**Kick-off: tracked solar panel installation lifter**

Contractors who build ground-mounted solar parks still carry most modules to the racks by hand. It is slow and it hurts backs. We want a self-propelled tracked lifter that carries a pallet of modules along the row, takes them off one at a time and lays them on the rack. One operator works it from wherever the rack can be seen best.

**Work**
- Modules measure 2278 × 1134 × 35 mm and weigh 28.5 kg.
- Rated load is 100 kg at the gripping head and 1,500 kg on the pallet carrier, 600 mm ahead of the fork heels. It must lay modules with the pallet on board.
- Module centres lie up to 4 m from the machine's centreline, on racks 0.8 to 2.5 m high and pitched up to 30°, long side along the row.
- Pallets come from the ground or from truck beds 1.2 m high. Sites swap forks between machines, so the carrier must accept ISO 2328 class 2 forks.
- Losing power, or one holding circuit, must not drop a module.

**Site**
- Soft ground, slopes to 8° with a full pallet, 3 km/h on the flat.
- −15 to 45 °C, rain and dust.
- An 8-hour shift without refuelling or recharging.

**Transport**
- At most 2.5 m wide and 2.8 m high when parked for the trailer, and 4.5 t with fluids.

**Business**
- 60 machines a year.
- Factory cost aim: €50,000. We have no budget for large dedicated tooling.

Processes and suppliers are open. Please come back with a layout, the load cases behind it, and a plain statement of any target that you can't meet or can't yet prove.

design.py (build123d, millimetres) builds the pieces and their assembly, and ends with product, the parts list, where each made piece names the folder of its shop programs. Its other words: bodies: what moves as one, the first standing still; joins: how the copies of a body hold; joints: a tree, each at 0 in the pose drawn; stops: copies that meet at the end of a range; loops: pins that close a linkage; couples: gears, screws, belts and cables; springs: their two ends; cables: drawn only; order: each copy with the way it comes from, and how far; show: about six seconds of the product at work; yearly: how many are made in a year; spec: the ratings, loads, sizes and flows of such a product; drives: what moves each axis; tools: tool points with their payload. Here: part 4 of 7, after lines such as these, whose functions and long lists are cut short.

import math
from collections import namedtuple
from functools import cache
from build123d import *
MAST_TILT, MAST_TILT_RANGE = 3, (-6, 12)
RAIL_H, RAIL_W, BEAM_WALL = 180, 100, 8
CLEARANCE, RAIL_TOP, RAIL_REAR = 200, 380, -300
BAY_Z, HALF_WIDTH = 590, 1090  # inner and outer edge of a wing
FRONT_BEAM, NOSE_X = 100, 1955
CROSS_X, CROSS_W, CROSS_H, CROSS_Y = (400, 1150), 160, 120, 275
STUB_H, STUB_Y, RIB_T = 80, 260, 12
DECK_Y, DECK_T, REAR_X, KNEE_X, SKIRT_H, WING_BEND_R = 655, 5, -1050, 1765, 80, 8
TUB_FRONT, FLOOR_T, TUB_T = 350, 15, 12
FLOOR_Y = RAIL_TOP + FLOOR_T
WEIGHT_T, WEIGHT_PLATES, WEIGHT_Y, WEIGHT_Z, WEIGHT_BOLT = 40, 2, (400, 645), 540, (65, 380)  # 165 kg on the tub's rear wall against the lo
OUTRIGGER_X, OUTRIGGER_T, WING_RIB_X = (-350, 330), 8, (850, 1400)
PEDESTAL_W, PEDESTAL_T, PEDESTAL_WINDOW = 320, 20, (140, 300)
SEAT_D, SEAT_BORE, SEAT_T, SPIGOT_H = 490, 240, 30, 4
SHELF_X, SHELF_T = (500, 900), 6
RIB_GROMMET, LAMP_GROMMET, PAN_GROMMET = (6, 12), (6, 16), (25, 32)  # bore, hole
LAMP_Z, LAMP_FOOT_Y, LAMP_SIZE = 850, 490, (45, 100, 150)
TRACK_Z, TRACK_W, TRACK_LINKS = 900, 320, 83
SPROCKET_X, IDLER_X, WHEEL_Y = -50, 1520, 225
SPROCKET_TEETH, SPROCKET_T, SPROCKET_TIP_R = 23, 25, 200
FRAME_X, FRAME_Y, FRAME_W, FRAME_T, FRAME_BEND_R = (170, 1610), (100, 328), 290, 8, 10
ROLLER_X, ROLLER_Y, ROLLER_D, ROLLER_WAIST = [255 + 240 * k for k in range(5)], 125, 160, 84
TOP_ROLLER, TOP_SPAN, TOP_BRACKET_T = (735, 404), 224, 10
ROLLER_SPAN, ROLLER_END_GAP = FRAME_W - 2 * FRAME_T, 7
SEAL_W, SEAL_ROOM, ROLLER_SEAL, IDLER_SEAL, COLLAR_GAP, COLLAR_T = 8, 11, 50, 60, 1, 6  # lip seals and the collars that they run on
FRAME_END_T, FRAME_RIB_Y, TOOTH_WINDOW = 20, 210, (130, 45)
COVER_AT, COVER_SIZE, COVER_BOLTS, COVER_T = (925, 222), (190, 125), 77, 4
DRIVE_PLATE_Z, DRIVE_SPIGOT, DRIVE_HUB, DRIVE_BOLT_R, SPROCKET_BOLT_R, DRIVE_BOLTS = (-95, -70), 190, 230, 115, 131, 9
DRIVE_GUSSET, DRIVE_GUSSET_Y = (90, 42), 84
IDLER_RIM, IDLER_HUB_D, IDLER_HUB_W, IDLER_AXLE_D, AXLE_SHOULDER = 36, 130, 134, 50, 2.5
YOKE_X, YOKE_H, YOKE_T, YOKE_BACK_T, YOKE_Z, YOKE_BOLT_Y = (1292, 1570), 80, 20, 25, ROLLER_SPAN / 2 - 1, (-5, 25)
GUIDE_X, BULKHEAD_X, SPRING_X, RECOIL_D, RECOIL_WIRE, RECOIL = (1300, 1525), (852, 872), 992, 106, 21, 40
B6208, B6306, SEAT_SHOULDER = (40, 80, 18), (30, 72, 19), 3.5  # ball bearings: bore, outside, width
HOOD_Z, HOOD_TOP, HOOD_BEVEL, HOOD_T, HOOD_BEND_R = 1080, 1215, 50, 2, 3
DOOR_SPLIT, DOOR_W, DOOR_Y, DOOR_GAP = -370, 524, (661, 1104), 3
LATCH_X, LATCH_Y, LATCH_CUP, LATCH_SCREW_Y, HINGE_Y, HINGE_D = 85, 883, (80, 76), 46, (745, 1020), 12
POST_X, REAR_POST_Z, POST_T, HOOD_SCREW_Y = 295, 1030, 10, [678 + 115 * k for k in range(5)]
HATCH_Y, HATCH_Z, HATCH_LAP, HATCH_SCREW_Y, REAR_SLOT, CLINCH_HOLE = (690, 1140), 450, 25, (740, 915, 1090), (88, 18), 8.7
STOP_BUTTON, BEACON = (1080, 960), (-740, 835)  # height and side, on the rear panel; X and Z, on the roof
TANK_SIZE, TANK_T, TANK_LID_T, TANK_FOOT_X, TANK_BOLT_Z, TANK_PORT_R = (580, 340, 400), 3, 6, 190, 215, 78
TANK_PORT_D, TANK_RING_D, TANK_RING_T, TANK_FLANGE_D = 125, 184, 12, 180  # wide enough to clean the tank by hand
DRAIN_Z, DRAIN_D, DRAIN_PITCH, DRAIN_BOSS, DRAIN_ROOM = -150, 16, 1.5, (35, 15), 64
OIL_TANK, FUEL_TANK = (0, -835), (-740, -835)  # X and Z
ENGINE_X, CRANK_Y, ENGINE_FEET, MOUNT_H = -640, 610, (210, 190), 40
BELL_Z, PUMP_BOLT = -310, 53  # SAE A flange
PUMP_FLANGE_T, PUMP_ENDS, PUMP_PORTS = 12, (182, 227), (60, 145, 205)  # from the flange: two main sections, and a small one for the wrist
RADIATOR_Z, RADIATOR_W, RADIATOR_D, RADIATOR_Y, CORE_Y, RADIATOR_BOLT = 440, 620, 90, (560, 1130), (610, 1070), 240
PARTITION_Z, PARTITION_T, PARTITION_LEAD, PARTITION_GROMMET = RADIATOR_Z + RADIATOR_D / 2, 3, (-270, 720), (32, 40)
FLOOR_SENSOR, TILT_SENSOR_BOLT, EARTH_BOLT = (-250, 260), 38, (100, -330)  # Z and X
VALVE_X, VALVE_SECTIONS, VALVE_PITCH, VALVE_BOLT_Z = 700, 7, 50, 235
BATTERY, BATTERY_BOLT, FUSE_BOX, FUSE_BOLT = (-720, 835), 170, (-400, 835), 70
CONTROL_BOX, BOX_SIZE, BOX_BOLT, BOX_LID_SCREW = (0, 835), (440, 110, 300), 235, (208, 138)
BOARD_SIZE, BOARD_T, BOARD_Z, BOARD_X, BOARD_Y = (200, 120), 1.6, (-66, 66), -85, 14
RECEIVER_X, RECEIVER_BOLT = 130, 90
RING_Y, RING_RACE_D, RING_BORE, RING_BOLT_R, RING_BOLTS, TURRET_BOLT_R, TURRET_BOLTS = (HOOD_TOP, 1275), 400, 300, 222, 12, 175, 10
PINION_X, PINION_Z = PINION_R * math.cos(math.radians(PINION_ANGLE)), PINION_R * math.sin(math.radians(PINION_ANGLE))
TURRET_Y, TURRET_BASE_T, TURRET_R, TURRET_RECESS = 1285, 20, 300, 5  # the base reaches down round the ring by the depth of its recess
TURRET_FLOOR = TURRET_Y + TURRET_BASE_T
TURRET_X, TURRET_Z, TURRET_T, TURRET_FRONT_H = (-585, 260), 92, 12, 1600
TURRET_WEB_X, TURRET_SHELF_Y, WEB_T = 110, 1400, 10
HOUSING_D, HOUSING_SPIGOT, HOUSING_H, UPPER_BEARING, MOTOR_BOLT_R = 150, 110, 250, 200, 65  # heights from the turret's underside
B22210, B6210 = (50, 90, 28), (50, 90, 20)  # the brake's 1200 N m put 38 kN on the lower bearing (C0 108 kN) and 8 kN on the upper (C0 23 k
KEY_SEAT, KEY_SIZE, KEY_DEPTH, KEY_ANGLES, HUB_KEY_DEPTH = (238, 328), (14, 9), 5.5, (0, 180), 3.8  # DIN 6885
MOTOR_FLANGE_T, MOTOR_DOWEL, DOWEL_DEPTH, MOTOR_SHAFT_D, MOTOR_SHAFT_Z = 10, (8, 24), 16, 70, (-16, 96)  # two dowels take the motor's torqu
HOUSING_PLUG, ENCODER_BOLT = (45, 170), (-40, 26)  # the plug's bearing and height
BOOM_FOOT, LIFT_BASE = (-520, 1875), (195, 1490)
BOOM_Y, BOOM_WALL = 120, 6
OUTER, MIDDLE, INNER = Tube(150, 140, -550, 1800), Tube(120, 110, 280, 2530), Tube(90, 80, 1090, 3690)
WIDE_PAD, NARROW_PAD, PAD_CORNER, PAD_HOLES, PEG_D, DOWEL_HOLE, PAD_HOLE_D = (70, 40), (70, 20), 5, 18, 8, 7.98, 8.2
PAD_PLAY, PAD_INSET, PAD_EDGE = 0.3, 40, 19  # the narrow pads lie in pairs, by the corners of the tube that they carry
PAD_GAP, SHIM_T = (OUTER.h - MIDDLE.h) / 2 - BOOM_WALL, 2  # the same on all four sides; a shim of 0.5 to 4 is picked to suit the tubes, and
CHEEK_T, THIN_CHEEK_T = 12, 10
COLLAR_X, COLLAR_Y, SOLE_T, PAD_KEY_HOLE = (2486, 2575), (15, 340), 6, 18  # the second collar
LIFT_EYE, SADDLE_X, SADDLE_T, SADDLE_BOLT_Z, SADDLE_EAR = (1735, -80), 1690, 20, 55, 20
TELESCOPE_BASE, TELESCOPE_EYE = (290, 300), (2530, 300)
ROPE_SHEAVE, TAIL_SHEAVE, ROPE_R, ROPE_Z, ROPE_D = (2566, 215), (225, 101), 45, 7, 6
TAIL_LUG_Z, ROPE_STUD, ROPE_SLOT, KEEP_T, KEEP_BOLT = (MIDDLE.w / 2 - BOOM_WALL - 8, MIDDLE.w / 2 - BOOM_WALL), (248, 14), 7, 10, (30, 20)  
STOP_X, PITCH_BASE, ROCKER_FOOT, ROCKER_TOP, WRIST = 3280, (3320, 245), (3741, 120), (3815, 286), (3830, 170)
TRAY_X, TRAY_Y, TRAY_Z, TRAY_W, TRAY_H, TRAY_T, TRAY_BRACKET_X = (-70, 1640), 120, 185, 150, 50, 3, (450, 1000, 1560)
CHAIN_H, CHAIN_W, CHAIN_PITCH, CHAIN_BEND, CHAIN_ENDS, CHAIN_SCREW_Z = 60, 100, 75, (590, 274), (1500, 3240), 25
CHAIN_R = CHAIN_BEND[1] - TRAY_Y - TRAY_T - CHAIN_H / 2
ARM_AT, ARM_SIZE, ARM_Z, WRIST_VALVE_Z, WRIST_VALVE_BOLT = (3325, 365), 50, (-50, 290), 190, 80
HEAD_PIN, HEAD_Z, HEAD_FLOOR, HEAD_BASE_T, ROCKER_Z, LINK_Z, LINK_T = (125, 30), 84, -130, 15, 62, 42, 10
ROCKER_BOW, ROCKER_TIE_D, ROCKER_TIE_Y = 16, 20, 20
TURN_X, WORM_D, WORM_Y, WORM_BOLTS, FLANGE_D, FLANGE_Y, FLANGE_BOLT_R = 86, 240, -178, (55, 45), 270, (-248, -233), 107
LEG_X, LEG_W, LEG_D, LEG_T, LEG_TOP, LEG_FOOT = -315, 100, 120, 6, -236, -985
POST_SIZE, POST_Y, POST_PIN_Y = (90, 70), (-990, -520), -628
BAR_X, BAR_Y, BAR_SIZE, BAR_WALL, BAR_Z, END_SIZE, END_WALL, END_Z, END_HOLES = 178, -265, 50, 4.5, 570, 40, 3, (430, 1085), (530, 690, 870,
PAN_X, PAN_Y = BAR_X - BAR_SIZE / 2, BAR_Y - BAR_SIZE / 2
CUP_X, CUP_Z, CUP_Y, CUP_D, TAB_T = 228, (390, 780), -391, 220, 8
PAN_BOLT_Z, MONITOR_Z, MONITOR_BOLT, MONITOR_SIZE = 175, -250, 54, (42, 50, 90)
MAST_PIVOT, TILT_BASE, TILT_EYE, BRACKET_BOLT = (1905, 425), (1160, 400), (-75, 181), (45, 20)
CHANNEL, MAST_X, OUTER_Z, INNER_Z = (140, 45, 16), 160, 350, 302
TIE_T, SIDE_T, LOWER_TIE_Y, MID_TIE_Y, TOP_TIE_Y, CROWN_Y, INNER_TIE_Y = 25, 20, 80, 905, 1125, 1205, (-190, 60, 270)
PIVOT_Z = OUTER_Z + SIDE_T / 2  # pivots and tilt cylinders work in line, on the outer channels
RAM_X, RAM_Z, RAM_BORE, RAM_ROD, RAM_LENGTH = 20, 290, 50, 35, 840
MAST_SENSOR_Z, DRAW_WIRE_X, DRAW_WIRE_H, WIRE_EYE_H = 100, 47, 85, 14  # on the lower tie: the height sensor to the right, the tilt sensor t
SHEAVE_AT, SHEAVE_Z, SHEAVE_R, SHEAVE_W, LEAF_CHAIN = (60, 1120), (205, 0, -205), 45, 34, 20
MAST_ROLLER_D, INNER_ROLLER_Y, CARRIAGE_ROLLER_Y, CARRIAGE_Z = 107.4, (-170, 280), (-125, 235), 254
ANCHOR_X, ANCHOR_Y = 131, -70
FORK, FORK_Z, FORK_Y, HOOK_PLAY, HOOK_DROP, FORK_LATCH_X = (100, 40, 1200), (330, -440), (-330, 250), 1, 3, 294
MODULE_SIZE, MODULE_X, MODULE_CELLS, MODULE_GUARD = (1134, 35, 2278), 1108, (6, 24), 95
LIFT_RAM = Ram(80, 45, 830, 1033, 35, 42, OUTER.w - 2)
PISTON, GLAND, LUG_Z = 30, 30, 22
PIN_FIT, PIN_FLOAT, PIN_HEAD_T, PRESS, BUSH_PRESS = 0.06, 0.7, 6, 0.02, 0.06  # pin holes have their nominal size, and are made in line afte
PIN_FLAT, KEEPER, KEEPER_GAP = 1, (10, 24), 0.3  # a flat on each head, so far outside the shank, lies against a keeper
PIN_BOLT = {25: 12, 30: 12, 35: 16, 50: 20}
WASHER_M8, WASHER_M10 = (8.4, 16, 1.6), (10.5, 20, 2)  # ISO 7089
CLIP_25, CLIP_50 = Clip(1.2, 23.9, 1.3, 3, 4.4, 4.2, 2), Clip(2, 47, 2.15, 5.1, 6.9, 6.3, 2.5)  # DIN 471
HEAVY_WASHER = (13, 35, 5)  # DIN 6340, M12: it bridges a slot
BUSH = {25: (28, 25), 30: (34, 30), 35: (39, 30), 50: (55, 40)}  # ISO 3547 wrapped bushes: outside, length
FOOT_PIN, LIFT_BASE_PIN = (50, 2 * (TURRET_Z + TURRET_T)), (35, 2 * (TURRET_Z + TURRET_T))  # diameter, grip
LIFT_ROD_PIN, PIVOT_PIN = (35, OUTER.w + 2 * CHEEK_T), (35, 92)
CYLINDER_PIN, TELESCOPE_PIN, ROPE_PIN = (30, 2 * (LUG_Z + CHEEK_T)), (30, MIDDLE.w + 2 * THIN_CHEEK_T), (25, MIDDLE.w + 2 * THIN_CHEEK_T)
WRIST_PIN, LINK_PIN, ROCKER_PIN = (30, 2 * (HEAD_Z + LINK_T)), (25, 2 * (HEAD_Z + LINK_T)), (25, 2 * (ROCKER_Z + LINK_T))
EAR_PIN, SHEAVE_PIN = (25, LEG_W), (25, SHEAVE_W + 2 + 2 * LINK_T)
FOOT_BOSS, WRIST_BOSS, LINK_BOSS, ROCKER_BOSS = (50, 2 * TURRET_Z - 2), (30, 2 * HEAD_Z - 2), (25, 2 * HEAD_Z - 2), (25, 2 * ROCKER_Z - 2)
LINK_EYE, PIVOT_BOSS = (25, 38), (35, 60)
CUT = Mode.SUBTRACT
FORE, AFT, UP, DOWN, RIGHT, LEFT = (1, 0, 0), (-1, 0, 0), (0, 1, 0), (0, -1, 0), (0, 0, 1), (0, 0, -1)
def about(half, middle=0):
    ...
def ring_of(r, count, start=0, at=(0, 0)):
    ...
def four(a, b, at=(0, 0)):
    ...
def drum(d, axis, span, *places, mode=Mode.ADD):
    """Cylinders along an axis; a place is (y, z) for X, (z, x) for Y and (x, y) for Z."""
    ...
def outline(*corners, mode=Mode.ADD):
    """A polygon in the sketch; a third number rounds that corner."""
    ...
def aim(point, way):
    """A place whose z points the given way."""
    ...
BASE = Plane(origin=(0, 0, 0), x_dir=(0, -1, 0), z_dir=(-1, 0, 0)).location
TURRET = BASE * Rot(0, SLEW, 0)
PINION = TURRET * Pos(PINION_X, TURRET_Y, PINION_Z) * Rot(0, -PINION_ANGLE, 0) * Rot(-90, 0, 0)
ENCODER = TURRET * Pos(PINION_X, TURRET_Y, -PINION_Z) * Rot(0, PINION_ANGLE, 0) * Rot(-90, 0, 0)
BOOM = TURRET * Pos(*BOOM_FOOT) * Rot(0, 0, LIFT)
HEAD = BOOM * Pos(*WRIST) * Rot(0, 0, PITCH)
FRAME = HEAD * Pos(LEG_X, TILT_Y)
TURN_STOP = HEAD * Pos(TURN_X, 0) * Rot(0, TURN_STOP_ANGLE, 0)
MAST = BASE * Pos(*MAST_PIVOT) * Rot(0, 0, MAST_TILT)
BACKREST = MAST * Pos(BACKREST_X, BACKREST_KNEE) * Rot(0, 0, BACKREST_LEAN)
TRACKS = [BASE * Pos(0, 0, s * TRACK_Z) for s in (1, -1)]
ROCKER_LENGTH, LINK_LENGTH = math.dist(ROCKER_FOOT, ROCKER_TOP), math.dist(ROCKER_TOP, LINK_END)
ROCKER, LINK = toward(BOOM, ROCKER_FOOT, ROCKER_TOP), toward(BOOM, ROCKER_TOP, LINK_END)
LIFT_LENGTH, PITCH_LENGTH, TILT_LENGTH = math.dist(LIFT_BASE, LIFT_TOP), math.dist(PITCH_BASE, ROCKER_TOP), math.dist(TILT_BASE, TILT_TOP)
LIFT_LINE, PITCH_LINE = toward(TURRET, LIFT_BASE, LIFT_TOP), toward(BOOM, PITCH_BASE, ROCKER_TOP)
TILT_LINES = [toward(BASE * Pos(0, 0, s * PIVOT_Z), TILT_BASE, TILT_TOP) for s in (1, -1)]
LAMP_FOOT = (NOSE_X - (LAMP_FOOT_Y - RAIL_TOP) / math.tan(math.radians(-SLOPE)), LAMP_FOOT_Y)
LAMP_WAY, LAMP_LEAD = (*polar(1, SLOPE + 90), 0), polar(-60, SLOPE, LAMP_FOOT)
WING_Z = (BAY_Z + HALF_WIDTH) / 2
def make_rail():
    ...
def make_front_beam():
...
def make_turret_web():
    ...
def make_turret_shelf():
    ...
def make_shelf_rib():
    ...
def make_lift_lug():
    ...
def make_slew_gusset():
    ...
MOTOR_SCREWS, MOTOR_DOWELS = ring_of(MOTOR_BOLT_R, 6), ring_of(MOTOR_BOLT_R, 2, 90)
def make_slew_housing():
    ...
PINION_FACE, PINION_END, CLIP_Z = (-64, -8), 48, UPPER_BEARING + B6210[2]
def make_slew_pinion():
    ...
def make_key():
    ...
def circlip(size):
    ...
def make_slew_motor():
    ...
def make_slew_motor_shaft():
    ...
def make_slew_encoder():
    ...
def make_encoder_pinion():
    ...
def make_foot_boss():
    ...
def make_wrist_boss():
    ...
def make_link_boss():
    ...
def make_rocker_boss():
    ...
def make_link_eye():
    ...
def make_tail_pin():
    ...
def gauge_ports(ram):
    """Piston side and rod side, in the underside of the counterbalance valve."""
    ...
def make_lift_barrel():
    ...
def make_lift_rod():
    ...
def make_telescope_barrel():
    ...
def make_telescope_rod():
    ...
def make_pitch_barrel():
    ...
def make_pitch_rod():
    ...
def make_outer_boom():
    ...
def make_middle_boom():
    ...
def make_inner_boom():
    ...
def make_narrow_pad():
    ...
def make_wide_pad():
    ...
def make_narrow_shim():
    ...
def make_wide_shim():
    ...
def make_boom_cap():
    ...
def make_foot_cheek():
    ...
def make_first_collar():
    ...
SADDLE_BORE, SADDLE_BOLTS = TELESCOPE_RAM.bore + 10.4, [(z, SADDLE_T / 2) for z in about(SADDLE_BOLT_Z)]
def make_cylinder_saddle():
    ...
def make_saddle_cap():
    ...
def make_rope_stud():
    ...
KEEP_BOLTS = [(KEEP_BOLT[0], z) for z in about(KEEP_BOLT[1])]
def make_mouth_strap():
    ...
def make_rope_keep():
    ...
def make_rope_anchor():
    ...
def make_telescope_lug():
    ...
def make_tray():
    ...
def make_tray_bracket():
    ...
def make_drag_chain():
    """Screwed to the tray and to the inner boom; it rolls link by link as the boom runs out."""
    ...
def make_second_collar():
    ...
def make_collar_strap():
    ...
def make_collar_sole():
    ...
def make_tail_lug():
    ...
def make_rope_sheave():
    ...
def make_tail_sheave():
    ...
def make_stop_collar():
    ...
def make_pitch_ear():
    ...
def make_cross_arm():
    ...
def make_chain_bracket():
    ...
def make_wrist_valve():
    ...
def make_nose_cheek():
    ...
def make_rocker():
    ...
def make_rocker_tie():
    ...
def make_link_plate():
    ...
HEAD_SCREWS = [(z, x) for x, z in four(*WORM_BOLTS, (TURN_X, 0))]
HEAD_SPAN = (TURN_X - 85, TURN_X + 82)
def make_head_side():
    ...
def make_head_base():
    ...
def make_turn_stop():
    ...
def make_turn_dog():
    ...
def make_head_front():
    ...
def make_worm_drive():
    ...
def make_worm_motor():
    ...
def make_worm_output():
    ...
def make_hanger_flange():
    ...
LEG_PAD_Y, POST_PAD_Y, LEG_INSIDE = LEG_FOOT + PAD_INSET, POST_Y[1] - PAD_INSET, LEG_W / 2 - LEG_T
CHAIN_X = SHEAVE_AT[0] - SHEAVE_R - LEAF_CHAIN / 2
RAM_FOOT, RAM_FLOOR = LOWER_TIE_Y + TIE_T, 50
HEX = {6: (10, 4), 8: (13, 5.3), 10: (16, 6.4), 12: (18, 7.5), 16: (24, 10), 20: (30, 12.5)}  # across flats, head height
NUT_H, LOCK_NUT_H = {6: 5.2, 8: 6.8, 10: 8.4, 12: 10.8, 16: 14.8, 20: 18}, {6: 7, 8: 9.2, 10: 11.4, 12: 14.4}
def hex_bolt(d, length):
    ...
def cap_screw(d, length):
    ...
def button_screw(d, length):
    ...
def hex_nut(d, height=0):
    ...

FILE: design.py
@cache
def lock_nut(d):
    with BuildPart() as nut:  # ISO 7040
        add(hex_nut(d))
        drum(0.94 * HEX[d][0], "Z", (0, LOCK_NUT_H[d]))
        drum(d, "Z", (0, LOCK_NUT_H[d]), mode=CUT)
    return nut.part


def clinch_nut():
    with BuildPart() as nut:  # M6
        drum(11, "Z", (0, 4))
        drum(CLINCH_HOLE, "Z", (-0.9, 0))
        drum(6, "Z", (-0.9, 4), mode=CUT)
    return nut.part


@cache
def sleeve(bore, outside, length):
    with BuildPart() as ring:  # washers, bushes and dowels
        drum(outside, "Z", (0, length))
        if bore:
            drum(bore, "Z", (0, length), mode=CUT)
    return ring.part


def grommet(bore, hole, wall):
    with BuildPart() as ring:
        drum(hole, "Z", (0, wall))
        drum(hole + 1, "Z", (-2, 0))  # the bead that snaps through
        drum(hole + 6, "Z", (wall, wall + 2))
        drum(bore, "Z", (-2, wall + 2), mode=CUT)
    return ring.part


def shaft_seal(d, outside):
    r, rim = d / 2, outside / 2
    with BuildPart() as seal:  # DIN 3760 AS, with its open side at z = 0 and its dust lip outward
        with BuildSketch(Plane.XZ):
            outline((rim, 0), (rim, SEAL_W), (r + 2, SEAL_W), (r, SEAL_W - 0.6), (r + 1.6, SEAL_W - 2.2), (r, 2.2), (r + 2, 0.4), (r + 3, 0.4), (r + 2.6, SEAL_W - 2.2), (rim - 3, SEAL_W - 2.2), (rim - 3, 0))
        revolve(axis=Axis.Z)
    return seal.part


def screw_plug():
    with BuildPart() as plug:  # DIN 908
        drum(21, "Z", (0, 3))
        drum(DRAIN_D, "Z", (-12, 0))
        with BuildSketch(Plane.XY.offset(3)):
            RegularPolygon(4, 6, major_radius=False)
        extrude(amount=-7.5, mode=CUT)
    return plug.part


def race(bearing):
    return bearing[0] + 0.32 * (bearing[1] - bearing[0])


def bearing_ring(fit, track, width):
    with BuildPart() as ring:
        with BuildSketch(Plane.XZ):
            edge = fit / 2 + math.copysign(0.6, track - fit)
            outline((track / 2, 0), (edge, 0), (fit / 2, 0.6), (fit / 2, width - 0.6), (edge, width), (track / 2, width))
        revolve(axis=Axis.Z)
    return ring.part


def inner_ring(bearing):
    return bearing_ring(bearing[0], race(bearing), bearing[2])


def outer_ring(bearing):
    return bearing_ring(bearing[1], race(bearing) + 0.1, bearing[2])


# ---- Places
def copies(piece, places):
    return [place * piece for place in places]


def both(frame, z):
    """Right, then left."""
    return [frame * Pos(0, 0, z), frame * Pos(0, 0, -z)]


def outward(frame, z):
    """Right, then left, each with its z pointing away from the middle."""
    return [frame * Pos(0, 0, z), frame * Pos(0, 0, -z) * Rot(180, 0, 0)]


def turned(frame, z):
    """Right, then left, the left one turned about the upright."""
    return [frame * Pos(0, 0, z), frame * Pos(0, 0, -z) * Rot(0, 180, 0)]


def upright(frame, y, places, way=UP):
    """Screws at (z, x) places, with their heads at the height y."""
    return [frame * aim((x, y, z), way) for z, x in places]


def ends(frames, span, length):
    """A ring of that length just inside each end of a span."""
    return [f * Pos(0, 0, z) for f in frames for z in (span / 2 - length, -span / 2)]


def side_seats(frame, x, w):
    """Right and left wall of a tube, z outward."""
    return [frame * aim((x, 0, s * w / 2), (0, 0, s)) for s in (1, -1)]


def corner_seats(x, tube, slider):
    """Two on the top of a boom tube and two on its bottom."""
    return [BORE * aim((x, s * tube.h / 2, z), (0, s, 0)) for s in (1, -1) for z in about(slider.w / 2 - PAD_EDGE)]


def leg_seats(y, depth, w):
    return [LEG * aim((y, s * depth / 2, 0), (0, s, 0)) * Rot(0, 0, 90) for s in (1, -1)] + side_seats(LEG, y, w)


def pads(mouths, tails, z=0):
    """Inside each mouth, then outside the tail that slides in it; z: how far off the wall."""
    return [p * Pos(0, 0, z) for mouth, tail in zip(mouths, tails) for p in [seat * Pos(0, 0, -BOOM_WALL) * Rot(180, 0, 0) for seat in mouth] + tail]


def pegs(seats, z=0):
    return [seat * Pos(x, 0, z) for row in seats for seat in row for x in about(PAD_HOLES)]


SPROCKETS = outward(BASE * Pos(SPROCKET_X, WHEEL_Y), TRACK_Z)
IDLERS = [t * Pos(IDLER_X, WHEEL_Y) for t in TRACKS]
ROLLERS = [t * Pos(x, ROLLER_Y) for t in TRACKS for x in ROLLER_X]
TOP_ROLLERS = [t * Pos(*TOP_ROLLER) for t in TRACKS]
IDLER_FACES = [p for at in IDLERS for p in outward(at, IDLER_HUB_W / 2 - SEAL_ROOM)]  # the outer face of each bearing
ROLLER_FACES = [p for wheels, span in ((ROLLERS, ROLLER_SPAN), (TOP_ROLLERS, TOP_SPAN)) for at in wheels for p in outward(at, span / 2 - ROLLER_END_GAP - SEAL_ROOM)]
ROLLER_WALLS = [p for wheels, z in ((ROLLERS, FRAME_W / 2), (TOP_ROLLERS, TOP_SPAN / 2 + TOP_BRACKET_T)) for at in wheels for p in outward(at, z)]
COVERS = outward(BASE * Pos(*COVER_AT), TRACK_Z + FRAME_W / 2)
LAMPS = both(BASE * Pos(*LAMP_FOOT), LAMP_Z)
TANKS = [BASE * Pos(x, DECK_Y + TANK_FLOOR, z) for x, z in (OIL_TANK, FUEL_TANK)]
TANK_TOPS = [t * Pos(0, TANK_TOP) for t in TANKS]
DRAINS = [t * aim((0, 0, DRAIN_Z), DOWN) for t in TANKS]
HOUSING_PORT = PINION * Rot(0, 0, HOUSING_PLUG[0]) * aim((HOUSING_D / 2, 0, HOUSING_PLUG[1]), FORE)
ENGINE = BASE * Pos(ENGINE_X, CRANK_Y)
BOX, CELL, FUSES = (BASE * Pos(x, DECK_Y, z) for x, z in (CONTROL_BOX, BATTERY, FUSE_BOX))
VALVES = BASE * Pos(VALVE_X, RAIL_TOP + SHELF_T)
WRIST_VALVES = BOOM * Pos(ARM_AT[0], ARM_AT[1] + ARM_SIZE / 2, WRIST_VALVE_Z)
BUTTON = BASE * aim((REAR_X, *STOP_BUTTON), AFT)
BEACON_FOOT = BASE * aim((BEACON[0], HOOD_TOP, BEACON[1]), UP)
DOOR_OUT = (1, -1, -1, 1)  # the side of each door that looks out
DOORS = [f * Rot(0, turn, 0) for f in both(BASE * Pos(DOOR_SPLIT, 0), HOOD_Z - HOOD_T / 2) for turn in (0, 180)]
LATCHES = [d * Pos(LATCH_X, LATCH_Y, out * HOOD_T / 2) * Rot(90 - 90 * out, 0, 0) for d, out in zip(DOORS, DOOR_OUT)]
HINGES = [d * Pos(DOOR_W + 1.5 * DOOR_GAP, y, out * ((HOOD_T + HINGE_D) / 2 + 0.5)) * Rot(90 - 90 * out, 0, 0) for d, out in zip(DOORS, DOOR_OUT) for y in HINGE_Y]
BORE = BOOM * Pos(0, BOOM_Y)
TILT_SENSORS = [*upright(BASE, FLOOR_Y, [FLOOR_SENSOR]), BORE * aim((OUTER.tail - BOOM_WALL, 0, 0), AFT),
                HEAD * aim((TURN_X, HEAD_FLOOR, 0), UP) * Rot(0, 0, 90), MAST * aim((0, RAM_FOOT, -MAST_SENSOR_Z), UP)]
HEIGHT_SENSOR = MAST * aim((0, RAM_FOOT, MAST_SENSOR_Z), UP)
LEG = HEAD * Pos(LEG_X, 0) * Rot(0, 0, 90)
NARROW_MOUTHS = [corner_seats(t.mouth - PAD_INSET, t, slider) for t, slider in ((OUTER, MIDDLE), (MIDDLE, INNER))]
NARROW_TAILS = [corner_seats(t.tail + PAD_INSET, t, t) for t in (MIDDLE, INNER)]
WIDE_MOUTHS = [side_seats(BORE, t.mouth - PAD_INSET, t.w) for t in (OUTER, MIDDLE)] + [leg_seats(LEG_PAD_Y, LEG_D, LEG_W)]
WIDE_TAILS = [side_seats(BORE, t.tail + PAD_INSET, t.w) for t in (MIDDLE, INNER)] + [leg_seats(POST_PAD_Y, *POST_SIZE)]
ROPE_STUDS = [BOOM * aim((SADDLE_X, ROPE_STUD[0], z), FORE) for z in about(ROPE_STUD[1])]
CHAIN_STUDS = [MAST * aim((x, y, z), UP) for x, y in ((CHAIN_X, MID_TIE_Y), (ANCHOR_X, ANCHOR_Y)) for z in SHEAVE_Z]
CHAIN_SCREWS = [upright(BOOM, CHAIN_BEND[1] + s * CHAIN_R - CHAIN_H / 2 + 4, [(z, x - 20) for z in about(CHAIN_SCREW_Z, TRAY_Z)]) for x, s in zip(CHAIN_ENDS, (-1, 1))]
BARS = [FRAME * Rot(0, turn, 0) * Pos(BAR_X, BAR_Y) for turn in (0, 180)]
MONITORS = [bar * Pos(0, BAR_SIZE / 2, MONITOR_Z) for bar in BARS]
CUP_SPOTS = [(bar * Pos(CUP_X - BAR_X, 0, s * z), (BAR_SIZE if z < BAR_Z else END_SIZE) / 2) for bar in BARS for s in (1, -1) for z in CUP_Z]
CUPS = [at * aim((0, CUP_Y - BAR_Y, 0), UP) for at, _ in CUP_SPOTS]
PAN = FRAME * Pos(0, PAN_Y)
PIVOTS = both(MAST, PIVOT_Z)
SHEAVES = [MAST * Pos(*SHEAVE_AT, z) for z in SHEAVE_Z]
RAMS = both(MAST * Pos(RAM_X, RAM_FOOT), RAM_Z)
MAST_ROLLERS = [p for z, heights in ((INNER_Z, INNER_ROLLER_Y), (CARRIAGE_Z, CARRIAGE_ROLLER_Y)) for s in (0, 1) for y in heights for p in [outward(MAST * Pos(MAST_X, y), z)[s]]]
MODULES = [MAST * Pos(MODULE_X, FORK_Y[0] + FORK[1] + k * MODULE_SIZE[1], z) for k, z in enumerate((40, 0))]

BACKREST_FACE = BACKREST * Pos(6, 0)

Pin = namedtuple("Pin", "copy size body place flat plate")  # flat: the way that the flat on its head looks; plate: where its keeper is welded
PINS = [
    Pin("Foot pin-1", FOOT_PIN, "turret", TURRET * Pos(*BOOM_FOOT), -90, "Turret side-2"),
    Pin("Lift base pin-1", LIFT_BASE_PIN, "turret", TURRET * Pos(*LIFT_BASE), 180, "Turret side-2"),
    Pin("Lift rod pin-1", LIFT_ROD_PIN, "outer boom", BOOM * Pos(*LIFT_EYE), 90, "First collar-2"),
    *[Pin(f"Pivot pin-{k + 1}", PIVOT_PIN, "chassis", at, -90 - MAST_TILT, f"Pivot lug-{2 * k + 2}") for k, at in enumerate(PIVOTS)],
    *[Pin(f"Cylinder pin-{k + 1}", CYLINDER_PIN, "chassis", at, -90, f"Tilt lug-{2 * k + 2}") for k, at in enumerate(both(BASE * Pos(*TILT_BASE), PIVOT_Z))],
    *[Pin(f"Cylinder pin-{k + 3}", CYLINDER_PIN, f"{side} tilt rod", TILT_LINES[k] * Pos(TILT_LENGTH, 0), 180, None) for k, side in enumerate(("right", "left"))],
    Pin("Cylinder pin-5", CYLINDER_PIN, "outer boom", BOOM * Pos(*TELESCOPE_BASE), -90, "Telescope lug-2"),
    Pin("Telescope pin-1", TELESCOPE_PIN, "middle boom", BOOM * Pos(*TELESCOPE_EYE), -90, "Second collar-2"),
    Pin("Rope pin-1", ROPE_PIN, "middle boom", BOOM * Pos(*ROPE_SHEAVE), -90, "Second collar-2"),
    Pin("Wrist pin-1", WRIST_PIN, "head", HEAD, 0, "Head side-2"),
    Pin("Link pin-1", LINK_PIN, "head", HEAD * Pos(*HEAD_PIN), -90, "Head side-2"),
    Pin("Rocker pin-1", ROCKER_PIN, "rocker", ROCKER, 15, "Rocker-2"),
    Pin("Rocker pin-2", ROCKER_PIN, "rocker", ROCKER * Pos(ROCKER_LENGTH, 0), 165, "Rocker-2"),
    Pin("Ear pin-1", EAR_PIN, "inner boom", BOOM * Pos(*PITCH_BASE), -90, "Pitch ear-2"),
    Pin("Ear pin-2", EAR_PIN, "hanger", HEAD * Pos(LEG_X, LEG_TOP), -90, "Hanger side-2"),
    Pin("Sheave pin-1", SHEAVE_PIN, "inner mast", SHEAVES[0] * Rot(0, 180, 0), 90, "Sheave hanger-1"),  # both outer pins have their flat heads outward, 6 clear of the top tie
    *[Pin(f"Sheave pin-{k + 1}", SHEAVE_PIN, "inner mast", SHEAVES[k], 90, f"Sheave hanger-{2 * k + 2}") for k in (1, 2)],
]
KEPT = {f"Pin keeper-{k + 1}": p for k, p in enumerate(p for p in PINS if p.plate)}
KEEPERS = [p.place * Rot(0, 0, p.flat) * Pos(p.size[0] / 2 + PIN_FLAT + KEEPER_GAP, 0, -p.size[1] / 2) for p in KEPT.values()]


def pins_of(name):
    return [p.place * Rot(0, 0, p.flat) for p in PINS if p.copy.rpartition("-")[0] == name]


def pins_with(bolt):
    return [p for p in PINS if PIN_BOLT[p.size[0]] == bolt]


def pin_ends(bolt, lift=0):
    return [p.place * Pos(0, 0, p.size[1] / 2 + PIN_FLOAT + lift) for p in pins_with(bolt)]


def bush(d, length=0):
    return sleeve(d, BUSH[d][0] + BUSH_PRESS, length or BUSH[d][1])


def moved(frames, z):
    return [f * Pos(0, 0, z) for f in frames]


if __name__ == "__main__":
    assembly = Compound(children=[
        *copies(make_rail(), both(BASE * Pos(0, CLEARANCE + RAIL_H / 2), BAY_Z - RAIL_W / 2)),  # Rail
        BASE * Pos(NOSE_X - FRONT_BEAM / 2, RAIL_TOP - FRONT_BEAM / 2) * make_front_beam(),  # Front beam-1
        *copies(make_cross_member(), [BASE * Pos(x, CROSS_Y) for x in CROSS_X]),  # Cross member
        *copies(make_pedestal_beam(), [BASE * Pos(x, CLEARANCE + RAIL_H / 2) for x in about((PEDESTAL_W - PEDESTAL_T) / 2)]),  # Pedestal beam
        *copies(make_track_stub(), [BASE * Pos(x, STUB_Y, s * (BAY_Z + TRACK_Z - FRAME_W / 2) / 2) for s in (1, -1) for x in CROSS_X]),  # Track stub
        *copies(make_stub_cheek(), [BASE * Pos(x, 0) * Rot(0, turn, 0) for turn in (0, 180) for x in RIB_X]),  # Stub cheek
        BASE * Pos(0, RAIL_TOP) * make_tub_floor(),  # Tub floor-1
        *copies(make_tub_side(), both(BASE, BAY_Z - TUB_T / 2)),  # Tub side
        BASE * Pos(REAR_X, 0) * make_tub_rear(),  # Tub rear-1
        *copies(make_counterweight(), [BASE * Pos(REAR_X - k * WEIGHT_T, 0) for k in range(WEIGHT_PLATES)]),  # Counterweight
        *copies(hex_bolt(16, 110), [BASE * aim((REAR_X - WEIGHT_PLATES * WEIGHT_T, *p), AFT) for p in WEIGHT_BOLTS]),  # Counterweight bolt
        *copies(hex_nut(16), [BASE * aim((REAR_X + TUB_T, *p), FORE) for p in WEIGHT_BOLTS]),  # Counterweight nut
        BASE * make_partition(),  # Partition-1
        BASE * Pos(*PARTITION_LEAD, PARTITION_Z) * grommet(*PARTITION_GROMMET, PARTITION_T),  # Partition grommet-1
        BASE * Pos(0, 0, WING_Z) * make_right_wing(),  # Right wing-1
        BASE * Pos(0, 0, -WING_Z) * make_left_wing(),  # Left wing-1
        *copies(make_outer_skirt(), both(BASE, HALF_WIDTH - DECK_T / 2)),  # Outer skirt
        *copies(make_inner_skirt(), both(BASE, BAY_Z + DECK_T / 2)),  # Inner skirt
        *copies(make_outrigger(), [BASE * Pos(x + OUTRIGGER_T / 2, 0) * Rot(0, turn, 0) for turn in (0, 180) for x in OUTRIGGER_X]),  # Outrigger
        *copies(make_rear_gusset(), turned(BASE * Pos(REAR_X + OUTRIGGER_T / 2, 0), 0)),  # Rear gusset
        *copies(make_wing_rib(), [turned(BASE * Pos(x, 0), WING_Z)[s] for s in (0, 1) for x in WING_RIB_X]),  # Wing rib
        *copies(grommet(*RIB_GROMMET, DECK_T), [turned(BASE * Pos(x, 0), WING_Z)[s] * aim((0, *RIB_LEAD), FORE) for s in (0, 1) for x in WING_RIB_X]),  # Rib grommet
        *copies(make_pedestal_wall(), [BASE * Rot(0, 90 * k, 0) * Pos(0, 0, PEDESTAL_W / 2) for k in range(4)]),  # Pedestal wall
        BASE * aim((0, HOOD_TOP - SEAT_T, 0), UP) * make_ring_seat(),  # Ring seat-1
        BASE * Pos(0, HOOD_TOP + SPIGOT_H) * Rot(0, 180, 0) * make_slew_stop(),  # Slew stop-1
        BASE * Pos(0, RAIL_TOP) * make_valve_shelf(),  # Valve shelf-1
        *copies(make_pivot_lug(), [p for s in (1, -1) for p in both(BASE * Pos(*MAST_PIVOT, s * PIVOT_Z), (PIVOT_PIN[1] + PIVOT_BOSS[1] + 2) / 4)]),  # Pivot lug
        *copies(make_tilt_lug(), [p for s in (1, -1) for p in both(BASE * Pos(*TILT_BASE, s * PIVOT_Z), LUG_Z + CHEEK_T / 2)]),  # Tilt lug
        *copies(make_hood_post(), both(BASE * Pos(POST_X, 0), HOOD_Z - HOOD_T - POST_T / 2) + [p * Rot(0, 90, 0) for p in both(BASE * Pos(REAR_X + HOOD_T + POST_T / 2, 0), REAR_POST_Z)]),  # Hood post
        *copies(grommet(*LAMP_GROMMET, DECK_T), [BASE * aim((*LAMP_LEAD, z), LAMP_WAY) * Pos(0, 0, -DECK_T) for z in (LAMP_Z, -LAMP_Z)]),  # Lamp grommet
        *copies(make_lamp_housing(), [p * aim((0, 0, 0), LAMP_WAY) for p in LAMPS]),  # Lamp housing
        *copies(make_lamp_lens(), LAMPS),  # Lamp lens
        *copies(hex_nut(10), [p * aim([-DECK_T * v for v in LAMP_WAY], [-v for v in LAMP_WAY]) for p in LAMPS]),  # Lamp nut
        *copies(make_track_frame(), TRACKS),  # Track frame
        *copies(make_frame_end(), [t * Pos(FRAME_X[0], 0) for t in TRACKS]),  # Frame end
        *copies(make_frame_rib(), [t * Pos(x, WHEEL_Y) for t in TRACKS for x in RIB_X]),  # Frame rib
        *copies(make_drive_plate(), both(BASE * Pos(SPROCKET_X, WHEEL_Y), TRACK_Z + sum(DRIVE_PLATE_Z) / 2)),  # Drive plate
        *copies(make_drive_gusset(), [outward(BASE * Pos(FRAME_X[0] - FRAME_END_T, y), TRACK_Z + DRIVE_PLATE_Z[0])[s] * Rot(180, 0, 0) for s in (0, 1) for y in about(DRIVE_GUSSET_Y, WHEEL_Y)]),  # Drive gusset
        *copies(make_top_bracket(), [p for r in TOP_ROLLERS for p in both(r, (TOP_SPAN + TOP_BRACKET_T) / 2)]),  # Top bracket
        *copies(make_bulkhead(), [t * Pos(BULKHEAD_X[0], WHEEL_Y) for t in TRACKS]),  # Bulkhead
        *copies(make_yoke_guide(), [t * Pos(0, y, z) for t in TRACKS for y, z in four(YOKE_H / 2 + 10.3, ROLLER_SPAN / 2 - 12.5, (WHEEL_Y, 0))]),  # Yoke guide
        *copies(make_yoke_arm(), [p for i in IDLERS for p in both(i, YOKE_Z - YOKE_T / 2)]),  # Yoke arm
        *copies(make_yoke_back(), [t * Pos(YOKE_X[0], WHEEL_Y) for t in TRACKS]),  # Yoke back
        *copies(hex_bolt(10, 40), [t * aim((YOKE_X[0], WHEEL_Y + y, z), AFT) for t in TRACKS for y, z in YOKE_SCREWS]),  # Yoke screw
        *copies(make_grease_ram(), [t * Pos(BULKHEAD_X[1], WHEEL_Y) for t in TRACKS]),  # Grease ram
        *copies(make_spring_rod(), [t * Pos(0, WHEEL_Y) for t in TRACKS]),  # Spring rod
        *copies(make_recoil_spring(), [t * aim((SPRING_X, WHEEL_Y, 0), FORE) for t in TRACKS]),  # Recoil spring
        *copies(hex_nut(20), [t * aim((YOKE_X[0] + YOKE_BACK_T, WHEEL_Y, 0), FORE) for t in TRACKS]),  # Spring nut
        *copies(hex_bolt(16, 40), [t * aim((BULKHEAD_X[0], WHEEL_Y, 0), AFT) for t in TRACKS]),  # Grease ram bolt
        *copies(make_idler(), IDLERS),  # Idler
        *copies(make_idler_axle(), IDLERS),  # Idler axle
        *copies(inner_ring(B6208), moved(IDLER_FACES, -B6208[2])),  # Idler bearing inner
        *copies(outer_ring(B6208), moved(IDLER_FACES, -B6208[2])),  # Idler bearing outer
        *copies(shaft_seal(IDLER_SEAL, B6208[1]), moved(IDLER_FACES, SEAL_ROOM - SEAL_W - 1)),  # Idler seal
        *copies(make_idler_collar(), IDLER_FACES),  # Idler collar
        *copies(make_track_roller(), ROLLERS),  # Track roller
        *copies(make_roller_axle(), ROLLERS),  # Roller axle
        *copies(make_top_roller(), TOP_ROLLERS),  # Top roller
        *copies(make_top_axle(), TOP_ROLLERS),  # Top axle
        *copies(inner_ring(B6306), moved(ROLLER_FACES, -B6306[2])),  # Roller bearing inner
        *copies(outer_ring(B6306), moved(ROLLER_FACES, -B6306[2])),  # Roller bearing outer
        *copies(shaft_seal(ROLLER_SEAL, B6306[1]), moved(ROLLER_FACES, SEAL_ROOM - SEAL_W - 1)),  # Roller seal
        *copies(make_roller_collar(), ROLLER_FACES),  # Roller collar
        *copies(sleeve(*HEAVY_WASHER), ROLLER_WALLS),  # Roller washer
        *copies(hex_bolt(12, 30), moved(ROLLER_WALLS, HEAVY_WASHER[2])),  # Roller bolt
        *copies(make_valve_cover(), COVERS),  # Valve cover
        *copies(hex_bolt(8, 12), [c * Pos(x, 0, COVER_T) for c in COVERS for x in about(COVER_BOLTS)]),  # Cover bolt
        *copies(make_travel_motor(), SPROCKETS),  # Travel motor
        *copies(make_travel_hub(), SPROCKETS),  # Travel hub
        *copies(cap_screw(12, 45), [s * aim((*p, DRIVE_PLATE_Z[0]), LEFT) for s in SPROCKETS for p in ring_of(DRIVE_BOLT_R, DRIVE_BOLTS)]),  # Drive screw
        *copies(make_sprocket(), SPROCKETS),  # Sprocket
        *copies(cap_screw(12, 50), [s * Pos(*p, SPROCKET_T / 2) for s in SPROCKETS for p in ring_of(SPROCKET_BOLT_R, DRIVE_BOLTS)]),  # Sprocket screw
        *copies(make_rubber_track(), TRACKS),  # Rubber track
        BASE * Pos(TUB_FRONT, 0) * make_hood_front(),  # Hood front-1
        BASE * Pos(REAR_X, 0) * make_hood_rear(),  # Hood rear-1
        *copies(clinch_nut(), [BASE * aim((REAR_X + HOOD_T, *p), FORE) for p in HATCH_SCREWS]),  # Hatch nut
        BASE * Pos(REAR_X, 0) * make_engine_hatch(),  # Engine hatch-1
        *copies(button_screw(6, 10), [BASE * aim((REAR_X - HOOD_T, *p), AFT) for p in HATCH_SCREWS]),  # Hatch screw
        *copies(make_hood_side(), both(BASE, HOOD_Z - HOOD_T / 2)),  # Hood side
        BASE * Pos(0, HOOD_TOP) * make_hood_roof(),  # Hood roof-1
        *copies(clinch_nut(), upright(BASE, HOOD_TOP - HOOD_T, ROOF_SCREWS, DOWN)),  # Roof nut
        BASE * Pos(0, HOOD_TOP) * make_roof_lid(),  # Roof lid-1
        *copies(button_screw(6, 10), upright(BASE, HOOD_TOP + HOOD_T, ROOF_SCREWS)),  # Roof screw
        BEACON_FOOT * make_beacon(),  # Beacon-1
        BEACON_FOOT * Pos(0, 0, -HOOD_T) * Rot(180, 0, 0) * hex_nut(16, 8),  # Beacon nut-1
        *copies(make_door_jamb(), both(BASE * Pos(DOOR_SPLIT, 0), HOOD_Z - HOOD_T - 1.5)),  # Door jamb
        *copies(button_screw(8, 10), [outward(BASE * Pos(POST_X, y), HOOD_Z)[s] for s in (0, 1) for y in HOOD_SCREW_Y] + [BASE * aim((REAR_X, y, z), AFT) for z in about(REAR_POST_Z) for y in HOOD_SCREW_Y]),  # Hood screw
        *copies(make_door(), DOORS),  # Door
        *copies(make_hinge_pin(), HINGES),  # Hinge pin
        *copies(make_hinge_socket(), HINGES),  # Hinge socket
        *copies(make_latch_pan(), LATCHES),  # Latch pan
        *copies(make_latch_handle(), LATCHES),  # Latch handle
        *copies(make_latch_tongue(), LATCHES),  # Latch tongue
        *copies(button_screw(4, 10), [p * aim((0, 0, -20), LEFT) for p in LATCHES]),  # Tongue screw
        *copies(button_screw(4, 8), [p * aim((0, y, -HOOD_T), LEFT) for p in LATCHES for y in about(LATCH_SCREW_Y)]),  # Latch screw
        BUTTON * make_stop_button(),  # Stop button-1
        BUTTON * make_stop_contacts(),  # Stop contacts-1
        *copies(make_tank_trough(), TANKS),  # Tank trough
        *copies(make_tank_end(), [t * Pos(x, 0) for t in TANKS for x in about(TANK_SIZE[0] / 2 - 8)]),  # Tank end
        *copies(make_tank_lid(), [t * Pos(0, TANK_SIZE[1]) for t in TANKS]),  # Tank lid
        *copies(make_tank_ring(), [t * Pos(0, -TANK_RING_T) for t in TANK_TOPS]),  # Tank ring
        *copies(make_tank_foot(), [t * Pos(x, -TANK_FLOOR) for t in TANKS for x in about(TANK_FOOT_X)]),  # Tank foot
        *copies(make_drain_boss(), DRAINS),  # Drain boss
        *copies(screw_plug(), [*moved(DRAINS, DRAIN_BOSS[1]), HOUSING_PORT]),  # Screw plug
        TANK_TOPS[0] * make_return_filter(),  # Return filter-1
        TANK_TOPS[1] * make_fuel_filler(),  # Fuel filler-1
        *copies(hex_bolt(6, 16), [p for t in TANK_TOPS for p in upright(t, 8, TANK_PORT_BOLTS)]),  # Tank port bolt
        *copies(hex_bolt(8, 25), [p for t in TANKS for p in upright(t, 0, four(TANK_BOLT_Z, TANK_FOOT_X))]),  # Tank bolt
        ENGINE * make_engine(),  # Engine-1
        *copies(make_engine_mount(), upright(BASE, FLOOR_Y, ENGINE_MOUNTS)),  # Engine mount
        *copies(hex_nut(12), upright(BASE, FLOOR_Y + MOUNT_H + 12, ENGINE_MOUNTS)),  # Engine nut
        ENGINE * Pos(0, 0, BELL_Z) * make_gear_pump(),  # Gear pump-1
        *copies(cap_screw(10, 30), [ENGINE * aim((*p, BELL_Z - PUMP_FLANGE_T), LEFT) for p in ring_of(PUMP_BOLT, 2)]),  # Pump screw
        BASE * Pos(ENGINE_X, 0, RADIATOR_Z) * make_radiator(),  # Radiator-1
        *copies(hex_bolt(10, 20), upright(BASE, FLOOR_Y + 8, RADIATOR_BOLTS)),  # Radiator bolt
        *copies(sleeve(*WASHER_M8), [BASE * Pos(*p, PARTITION_Z + PARTITION_T) for p in PARTITION_BOLTS]),  # Partition washer
        *copies(hex_bolt(8, 16), [BASE * Pos(*p, PARTITION_Z + PARTITION_T + WASHER_M8[2]) for p in PARTITION_BOLTS]),  # Partition bolt
        *copies(hex_bolt(10, 16), upright(BASE, FLOOR_Y, [EARTH_BOLT])),  # Earth bolt
        VALVES * make_valve_bank(),  # Valve bank-1
        *copies(hex_bolt(10, 35), upright(VALVES, 12, [(z, 0) for z in about(VALVE_BOLT_Z)])),  # Valve bolt
        *copies(lock_nut(10), upright(VALVES, -SHELF_T, [(z, 0) for z in about(VALVE_BOLT_Z)], DOWN)),  # Valve nut
        *copies(make_pressure_sensor(), [*[LIFT_LINE * aim(p, DOWN) for p in gauge_ports(LIFT_RAM)], VALVES * aim(MAST_TAP, FORE)]),  # Pressure sensor
        *copies(make_tilt_sensor(), TILT_SENSORS),  # Tilt sensor
        HEIGHT_SENSOR * make_height_sensor(),  # Height sensor-1
        MAST * aim((DRAW_WIRE_X, CROWN_Y, MAST_SENSOR_Z), DOWN) * make_wire_eye(),  # Wire eye-1
        *copies(hex_bolt(6, 16), [at * Pos(0, y, 6) for at in (*TILT_SENSORS, HEIGHT_SENSOR) for y in about(TILT_SENSOR_BOLT)]),  # Sensor bolt
        CELL * make_battery(),  # Battery-1
        *copies(hex_bolt(8, 30), upright(CELL, 10, [(0, x) for x in about(BATTERY_BOLT)])),  # Battery bolt
        FUSES * make_fuse_box(),  # Fuse box-1
        BOX * make_control_box(),  # Control box-1
        BOX * Pos(0, BOX_SIZE[1]) * make_control_box_lid(),  # Control box lid-1
        *copies(hex_bolt(8, 20), upright(BOX, 3, [(0, x) for x in about(BOX_BOLT)]) + upright(FUSES, 4, [(z, 0) for z in about(FUSE_BOLT)])),  # Box bolt
        *copies(lock_nut(8), upright(BASE, DECK_Y - DECK_T, DECK_BOLTS, DOWN)),  # Deck nut
        *copies(make_driver_board(), upright(BOX, BOARD_Y, [(z, BOARD_X) for z in BOARD_Z])),  # Driver board
        BOX * Pos(RECEIVER_X, BOARD_Y) * make_radio_receiver(),  # Radio receiver-1
        *copies(button_screw(3, 8), upright(BOX, BOARD_Y + BOARD_T, BOARD_SCREWS + RECEIVER_SCREWS)),  # Board screw
        *copies(button_screw(4, 12), upright(BOX, BOX_SIZE[1] + 4, LID_SCREWS)),  # Lid screw
        BASE * aim((0, RING_Y[0], 0), UP) * make_slewing_ring_outer(),  # Slewing ring outer-1
        TURRET * Pos(0, RING_Y[0]) * make_slewing_ring_inner(),  # Slewing ring inner-1
        *copies(cap_screw(16, 70), [BASE * aim((0, RING_Y[1] - 17, 0), UP) * Pos(*p) for p in ring_of(RING_BOLT_R, RING_BOLTS)]),  # Ring screw
        TURRET * Pos(0, TURRET_Y) * make_turret_base(),  # Turret base-1
        TURRET * Pos(0, TURRET_Y - TURRET_RECESS) * Rot(180, 0, 0) * make_slew_dog(),  # Slew dog-1
        *copies(make_turret_side(), both(TURRET, TURRET_Z + TURRET_T / 2)),  # Turret side
        *copies(make_turret_web(), [TURRET * Pos(x, 0) for x in (TURRET_WEB_X, TURRET_X[0] + WEB_T)]),  # Turret web
        TURRET * Pos(0, TURRET_SHELF_Y) * make_turret_shelf(),  # Turret shelf-1
        *copies(make_shelf_rib(), both(TURRET, LUG_Z + CHEEK_T / 2)),  # Shelf rib
        *copies(make_lift_lug(), both(TURRET * Pos(*LIFT_BASE), LUG_Z + CHEEK_T / 2)),  # Lift lug
        PINION * make_slew_housing(),  # Slew housing-1
        TURRET * Pos(PINION_X + HOUSING_D / 2, 0) * make_slew_gusset(),  # Slew gusset-1
        *copies(cap_screw(16, 45), upright(TURRET, TURRET_FLOOR, TURRET_SCREWS)),  # Turret screw
        PINION * make_slew_pinion(),  # Slew pinion-1
        PINION * inner_ring(B22210),  # Pinion bearing inner-1
        PINION * outer_ring(B22210),  # Pinion bearing outer-1
        PINION * Pos(0, 0, UPPER_BEARING) * inner_ring(B6210),  # Upper bearing inner-1
        PINION * Pos(0, 0, UPPER_BEARING) * outer_ring(B6210),  # Upper bearing outer-1
        PINION * Pos(0, 0, CLIP_Z) * circlip(CLIP_50),  # Circlip-1
        *copies(make_key(), [PINION * Rot(0, 0, angle) * Pos(PINION_END / 2 - KEY_DEPTH, 0, sum(KEY_SEAT) / 2) for angle in KEY_ANGLES]),  # Key
        PINION * Pos(0, 0, HOUSING_H) * make_slew_motor(),  # Slew motor-1
        PINION * Pos(0, 0, HOUSING_H) * make_slew_motor_shaft(),  # Slew motor shaft-1
        *copies(sleeve(0, *MOTOR_DOWEL), [PINION * Pos(*p, HOUSING_H + MOTOR_FLANGE_T - MOTOR_DOWEL[1]) for p in MOTOR_DOWELS]),  # Motor dowel
        *copies(cap_screw(8, 25), [PINION * Pos(*p, HOUSING_H + MOTOR_FLANGE_T) for p in MOTOR_SCREWS]),  # Motor screw
        ENCODER * make_slew_encoder(),  # Slew encoder-1
        ENCODER * make_encoder_pinion(),  # Encoder pinion-1
        *copies(hex_bolt(8, 20), upright(TURRET, TURRET_FLOOR + 6, ENCODER_SCREWS)),  # Encoder bolt
        LIFT_LINE * make_lift_barrel(),  # Lift barrel-1
        LIFT_LINE * Pos(LIFT_LENGTH, 0) * make_lift_rod(),  # Lift rod-1
        BORE * make_outer_boom(),  # Outer boom-1
        BORE * Pos(OUTER.tail, 0) * make_boom_cap(),  # Boom cap-1
        *copies(make_foot_cheek(), both(BOOM, (OUTER.w + CHEEK_T) / 2)),  # Foot cheek
        BOOM * make_foot_boss(),  # Foot boss-1
        *copies(bush(50), ends([BOOM], FOOT_BOSS[1], BUSH[50][1])),  # Foot bush
        *copies(make_first_collar(), both(BOOM, (OUTER.w + CHEEK_T) / 2)),  # First collar
        BOOM * Pos(SADDLE_X, 0) * make_cylinder_saddle(),  # Cylinder saddle-1

        BOOM * Pos(SADDLE_X, TELESCOPE_BASE[1]) * make_saddle_cap(),  # Saddle cap-1
        *copies(cap_screw(10, 40), upright(BOOM * Pos(SADDLE_X, 0), TELESCOPE_BASE[1] + SADDLE_EAR, SADDLE_BOLTS)),  # Saddle screw
        *copies(make_rope_stud(), ROPE_STUDS),  # Rope stud
        *copies(hex_nut(10), [s * Rot(180, 0, 0) for s in ROPE_STUDS]),  # Rope nut
        *copies(hex_nut(10, 5), moved(ROPE_STUDS, SADDLE_T)),  # Rope jam nut
        BOOM * Pos(OUTER.mouth, 0) * make_mouth_strap(),  # Mouth strap-1
        BOOM * Pos(OUTER.mouth, 0) * make_rope_keep(),  # Rope keep-1
        *copies(hex_bolt(10, 20), [BOOM * aim((OUTER.mouth + KEEP_T, *p), FORE) for p in KEEP_BOLTS]),  # Keep bolt
        *copies(make_telescope_lug(), both(BOOM * Pos(*TELESCOPE_BASE), LUG_Z + CHEEK_T / 2)),  # Telescope lug
        *copies(make_tray_bracket(), [BOOM * Pos(x, 0) for x in TRAY_BRACKET_X]),  # Tray bracket
        BOOM * Pos(0, TRAY_Y, TRAY_Z) * make_tray(),  # Tray-1
        BOOM * Pos(*TELESCOPE_BASE) * make_telescope_barrel(),  # Telescope barrel-1
        BOOM * Pos(*TELESCOPE_EYE) * make_telescope_rod(),  # Telescope rod-1
        BORE * make_middle_boom(),  # Middle boom-1
        *copies(make_second_collar(), both(BOOM, (MIDDLE.w + THIN_CHEEK_T) / 2)),  # Second collar
        BOOM * Pos(MIDDLE.mouth, 0) * make_collar_strap(),  # Collar strap-1
        BOOM * Pos(0, COLLAR_Y[0]) * make_collar_sole(),  # Collar sole-1
        *copies(make_tail_lug(), both(BOOM * Pos(*TAIL_SHEAVE), sum(TAIL_LUG_Z) / 2)),  # Tail lug
        BOOM * Pos(*TAIL_SHEAVE) * make_tail_pin(),  # Tail pin-1
        BOOM * Pos(*TAIL_SHEAVE) * make_tail_sheave(),  # Tail sheave-1
        BOOM * Pos(*ROPE_SHEAVE) * make_rope_sheave(),  # Rope sheave-1
        BORE * make_inner_boom(),  # Inner boom-1
        BORE * Pos(INNER.tail, 0) * make_rope_anchor(),  # Rope anchor-1
        BORE * Pos(STOP_X, -0.2) * make_stop_collar(),  # Stop collar-1
        *copies(make_pitch_ear(), both(BOOM, (INNER.w + THIN_CHEEK_T) / 2)),  # Pitch ear
        BOOM * Pos(*ARM_AT) * make_cross_arm(),  # Cross arm-1
        BOOM * Pos(0, CHAIN_BEND[1] + CHAIN_R - CHAIN_H / 2, TRAY_Z) * make_chain_bracket(),  # Chain bracket-1
        *copies(make_nose_cheek(), both(BOOM, (INNER.w + THIN_CHEEK_T) / 2)),  # Nose cheek
        HEAD * make_wrist_boss(),  # Wrist boss-1
        *copies(bush(30), ends([HEAD], WRIST_BOSS[1], BUSH[30][1])),  # Wrist bush
        ROCKER * make_rocker_boss(),  # Rocker boss-1
        *copies(bush(25), ends([ROCKER], ROCKER_BOSS[1], BUSH[25][1])),  # Rocker bush
        *copies(make_narrow_shim(), pads(NARROW_MOUTHS, NARROW_TAILS)),  # Narrow shim
        *copies(make_wide_shim(), pads(WIDE_MOUTHS, WIDE_TAILS)),  # Wide shim
        *copies(make_narrow_pad(), pads(NARROW_MOUTHS, NARROW_TAILS, SHIM_T)),  # Narrow pad
        *copies(make_wide_pad(), pads(WIDE_MOUTHS, WIDE_TAILS, SHIM_T)),  # Wide pad
        *copies(button_screw(PEG_D, 12), pegs(NARROW_MOUTHS)),  # Narrow pad screw
        *copies(button_screw(PEG_D, 12), pegs(WIDE_MOUTHS)),  # Wide pad screw
        *copies(sleeve(0, PEG_D, 12), pegs(NARROW_TAILS, -BOOM_WALL)),  # Narrow pad dowel
        *copies(sleeve(0, PEG_D, 12), pegs(WIDE_TAILS, -BOOM_WALL)),  # Wide pad dowel
        BOOM * Pos(0, 0, TRAY_Z) * make_drag_chain(),  # Drag chain-1
        *copies(hex_bolt(6, 16), CHAIN_SCREWS[0]),  # Tray bolt
        *copies(lock_nut(6), [s * Pos(0, 0, -4 - TRAY_T) * Rot(180, 0, 0) for s in CHAIN_SCREWS[0]]),  # Tray nut
        *copies(hex_bolt(6, 12), CHAIN_SCREWS[1]),  # Chain screw
        WRIST_VALVES * make_wrist_valve(),  # Wrist valve-1
        *copies(hex_bolt(6, 16), upright(WRIST_VALVES, 8, [(z, 0) for z in about(WRIST_VALVE_BOLT)])),  # Wrist valve bolt
        PITCH_LINE * make_pitch_barrel(),  # Pitch barrel-1
        PITCH_LINE * Pos(PITCH_LENGTH, 0) * make_pitch_rod(),  # Pitch rod-1
        *copies(make_rocker(), both(ROCKER, ROCKER_Z + LINK_T / 2)),  # Rocker
        ROCKER * Pos(ROCKER_LENGTH / 2, ROCKER_TIE_Y) * make_rocker_tie(),  # Rocker tie-1
        *copies(make_link_plate(), both(LINK, LINK_Z)),  # Link plate
        *copies(make_link_eye(), both(LINK, LINK_Z)),  # Link eye
        LINK * Pos(LINK_LENGTH, 0) * make_link_boss(),  # Link boss-1
        *copies(bush(25), ends([LINK], 2 * LINK_Z + LINK_EYE[1], BUSH[25][1]) + ends([LINK * Pos(LINK_LENGTH, 0)], LINK_BOSS[1], BUSH[25][1])),  # Link bush
        *copies(make_head_side(), both(HEAD, HEAD_Z + LINK_T / 2)),  # Head side
        HEAD * Pos(0, HEAD_FLOOR) * make_head_base(),  # Head base-1
        HEAD * Pos(HEAD_SPAN[1], 0) * make_head_front(),  # Head front-1
        TURN_STOP * make_turn_stop(),  # Turn stop-1
        HEAD * make_worm_drive(),  # Worm drive-1
        HEAD * make_worm_motor(),  # Worm motor-1
        HEAD * make_worm_output(),  # Worm output-1
        *copies(cap_screw(10, 30), upright(HEAD, HEAD_FLOOR, HEAD_SCREWS)),  # Worm drive screw
        HEAD * make_hanger_flange(),  # Hanger flange-1
        TURN_STOP * Pos(0, FLANGE_Y[1]) * make_turn_dog(),  # Turn dog-1
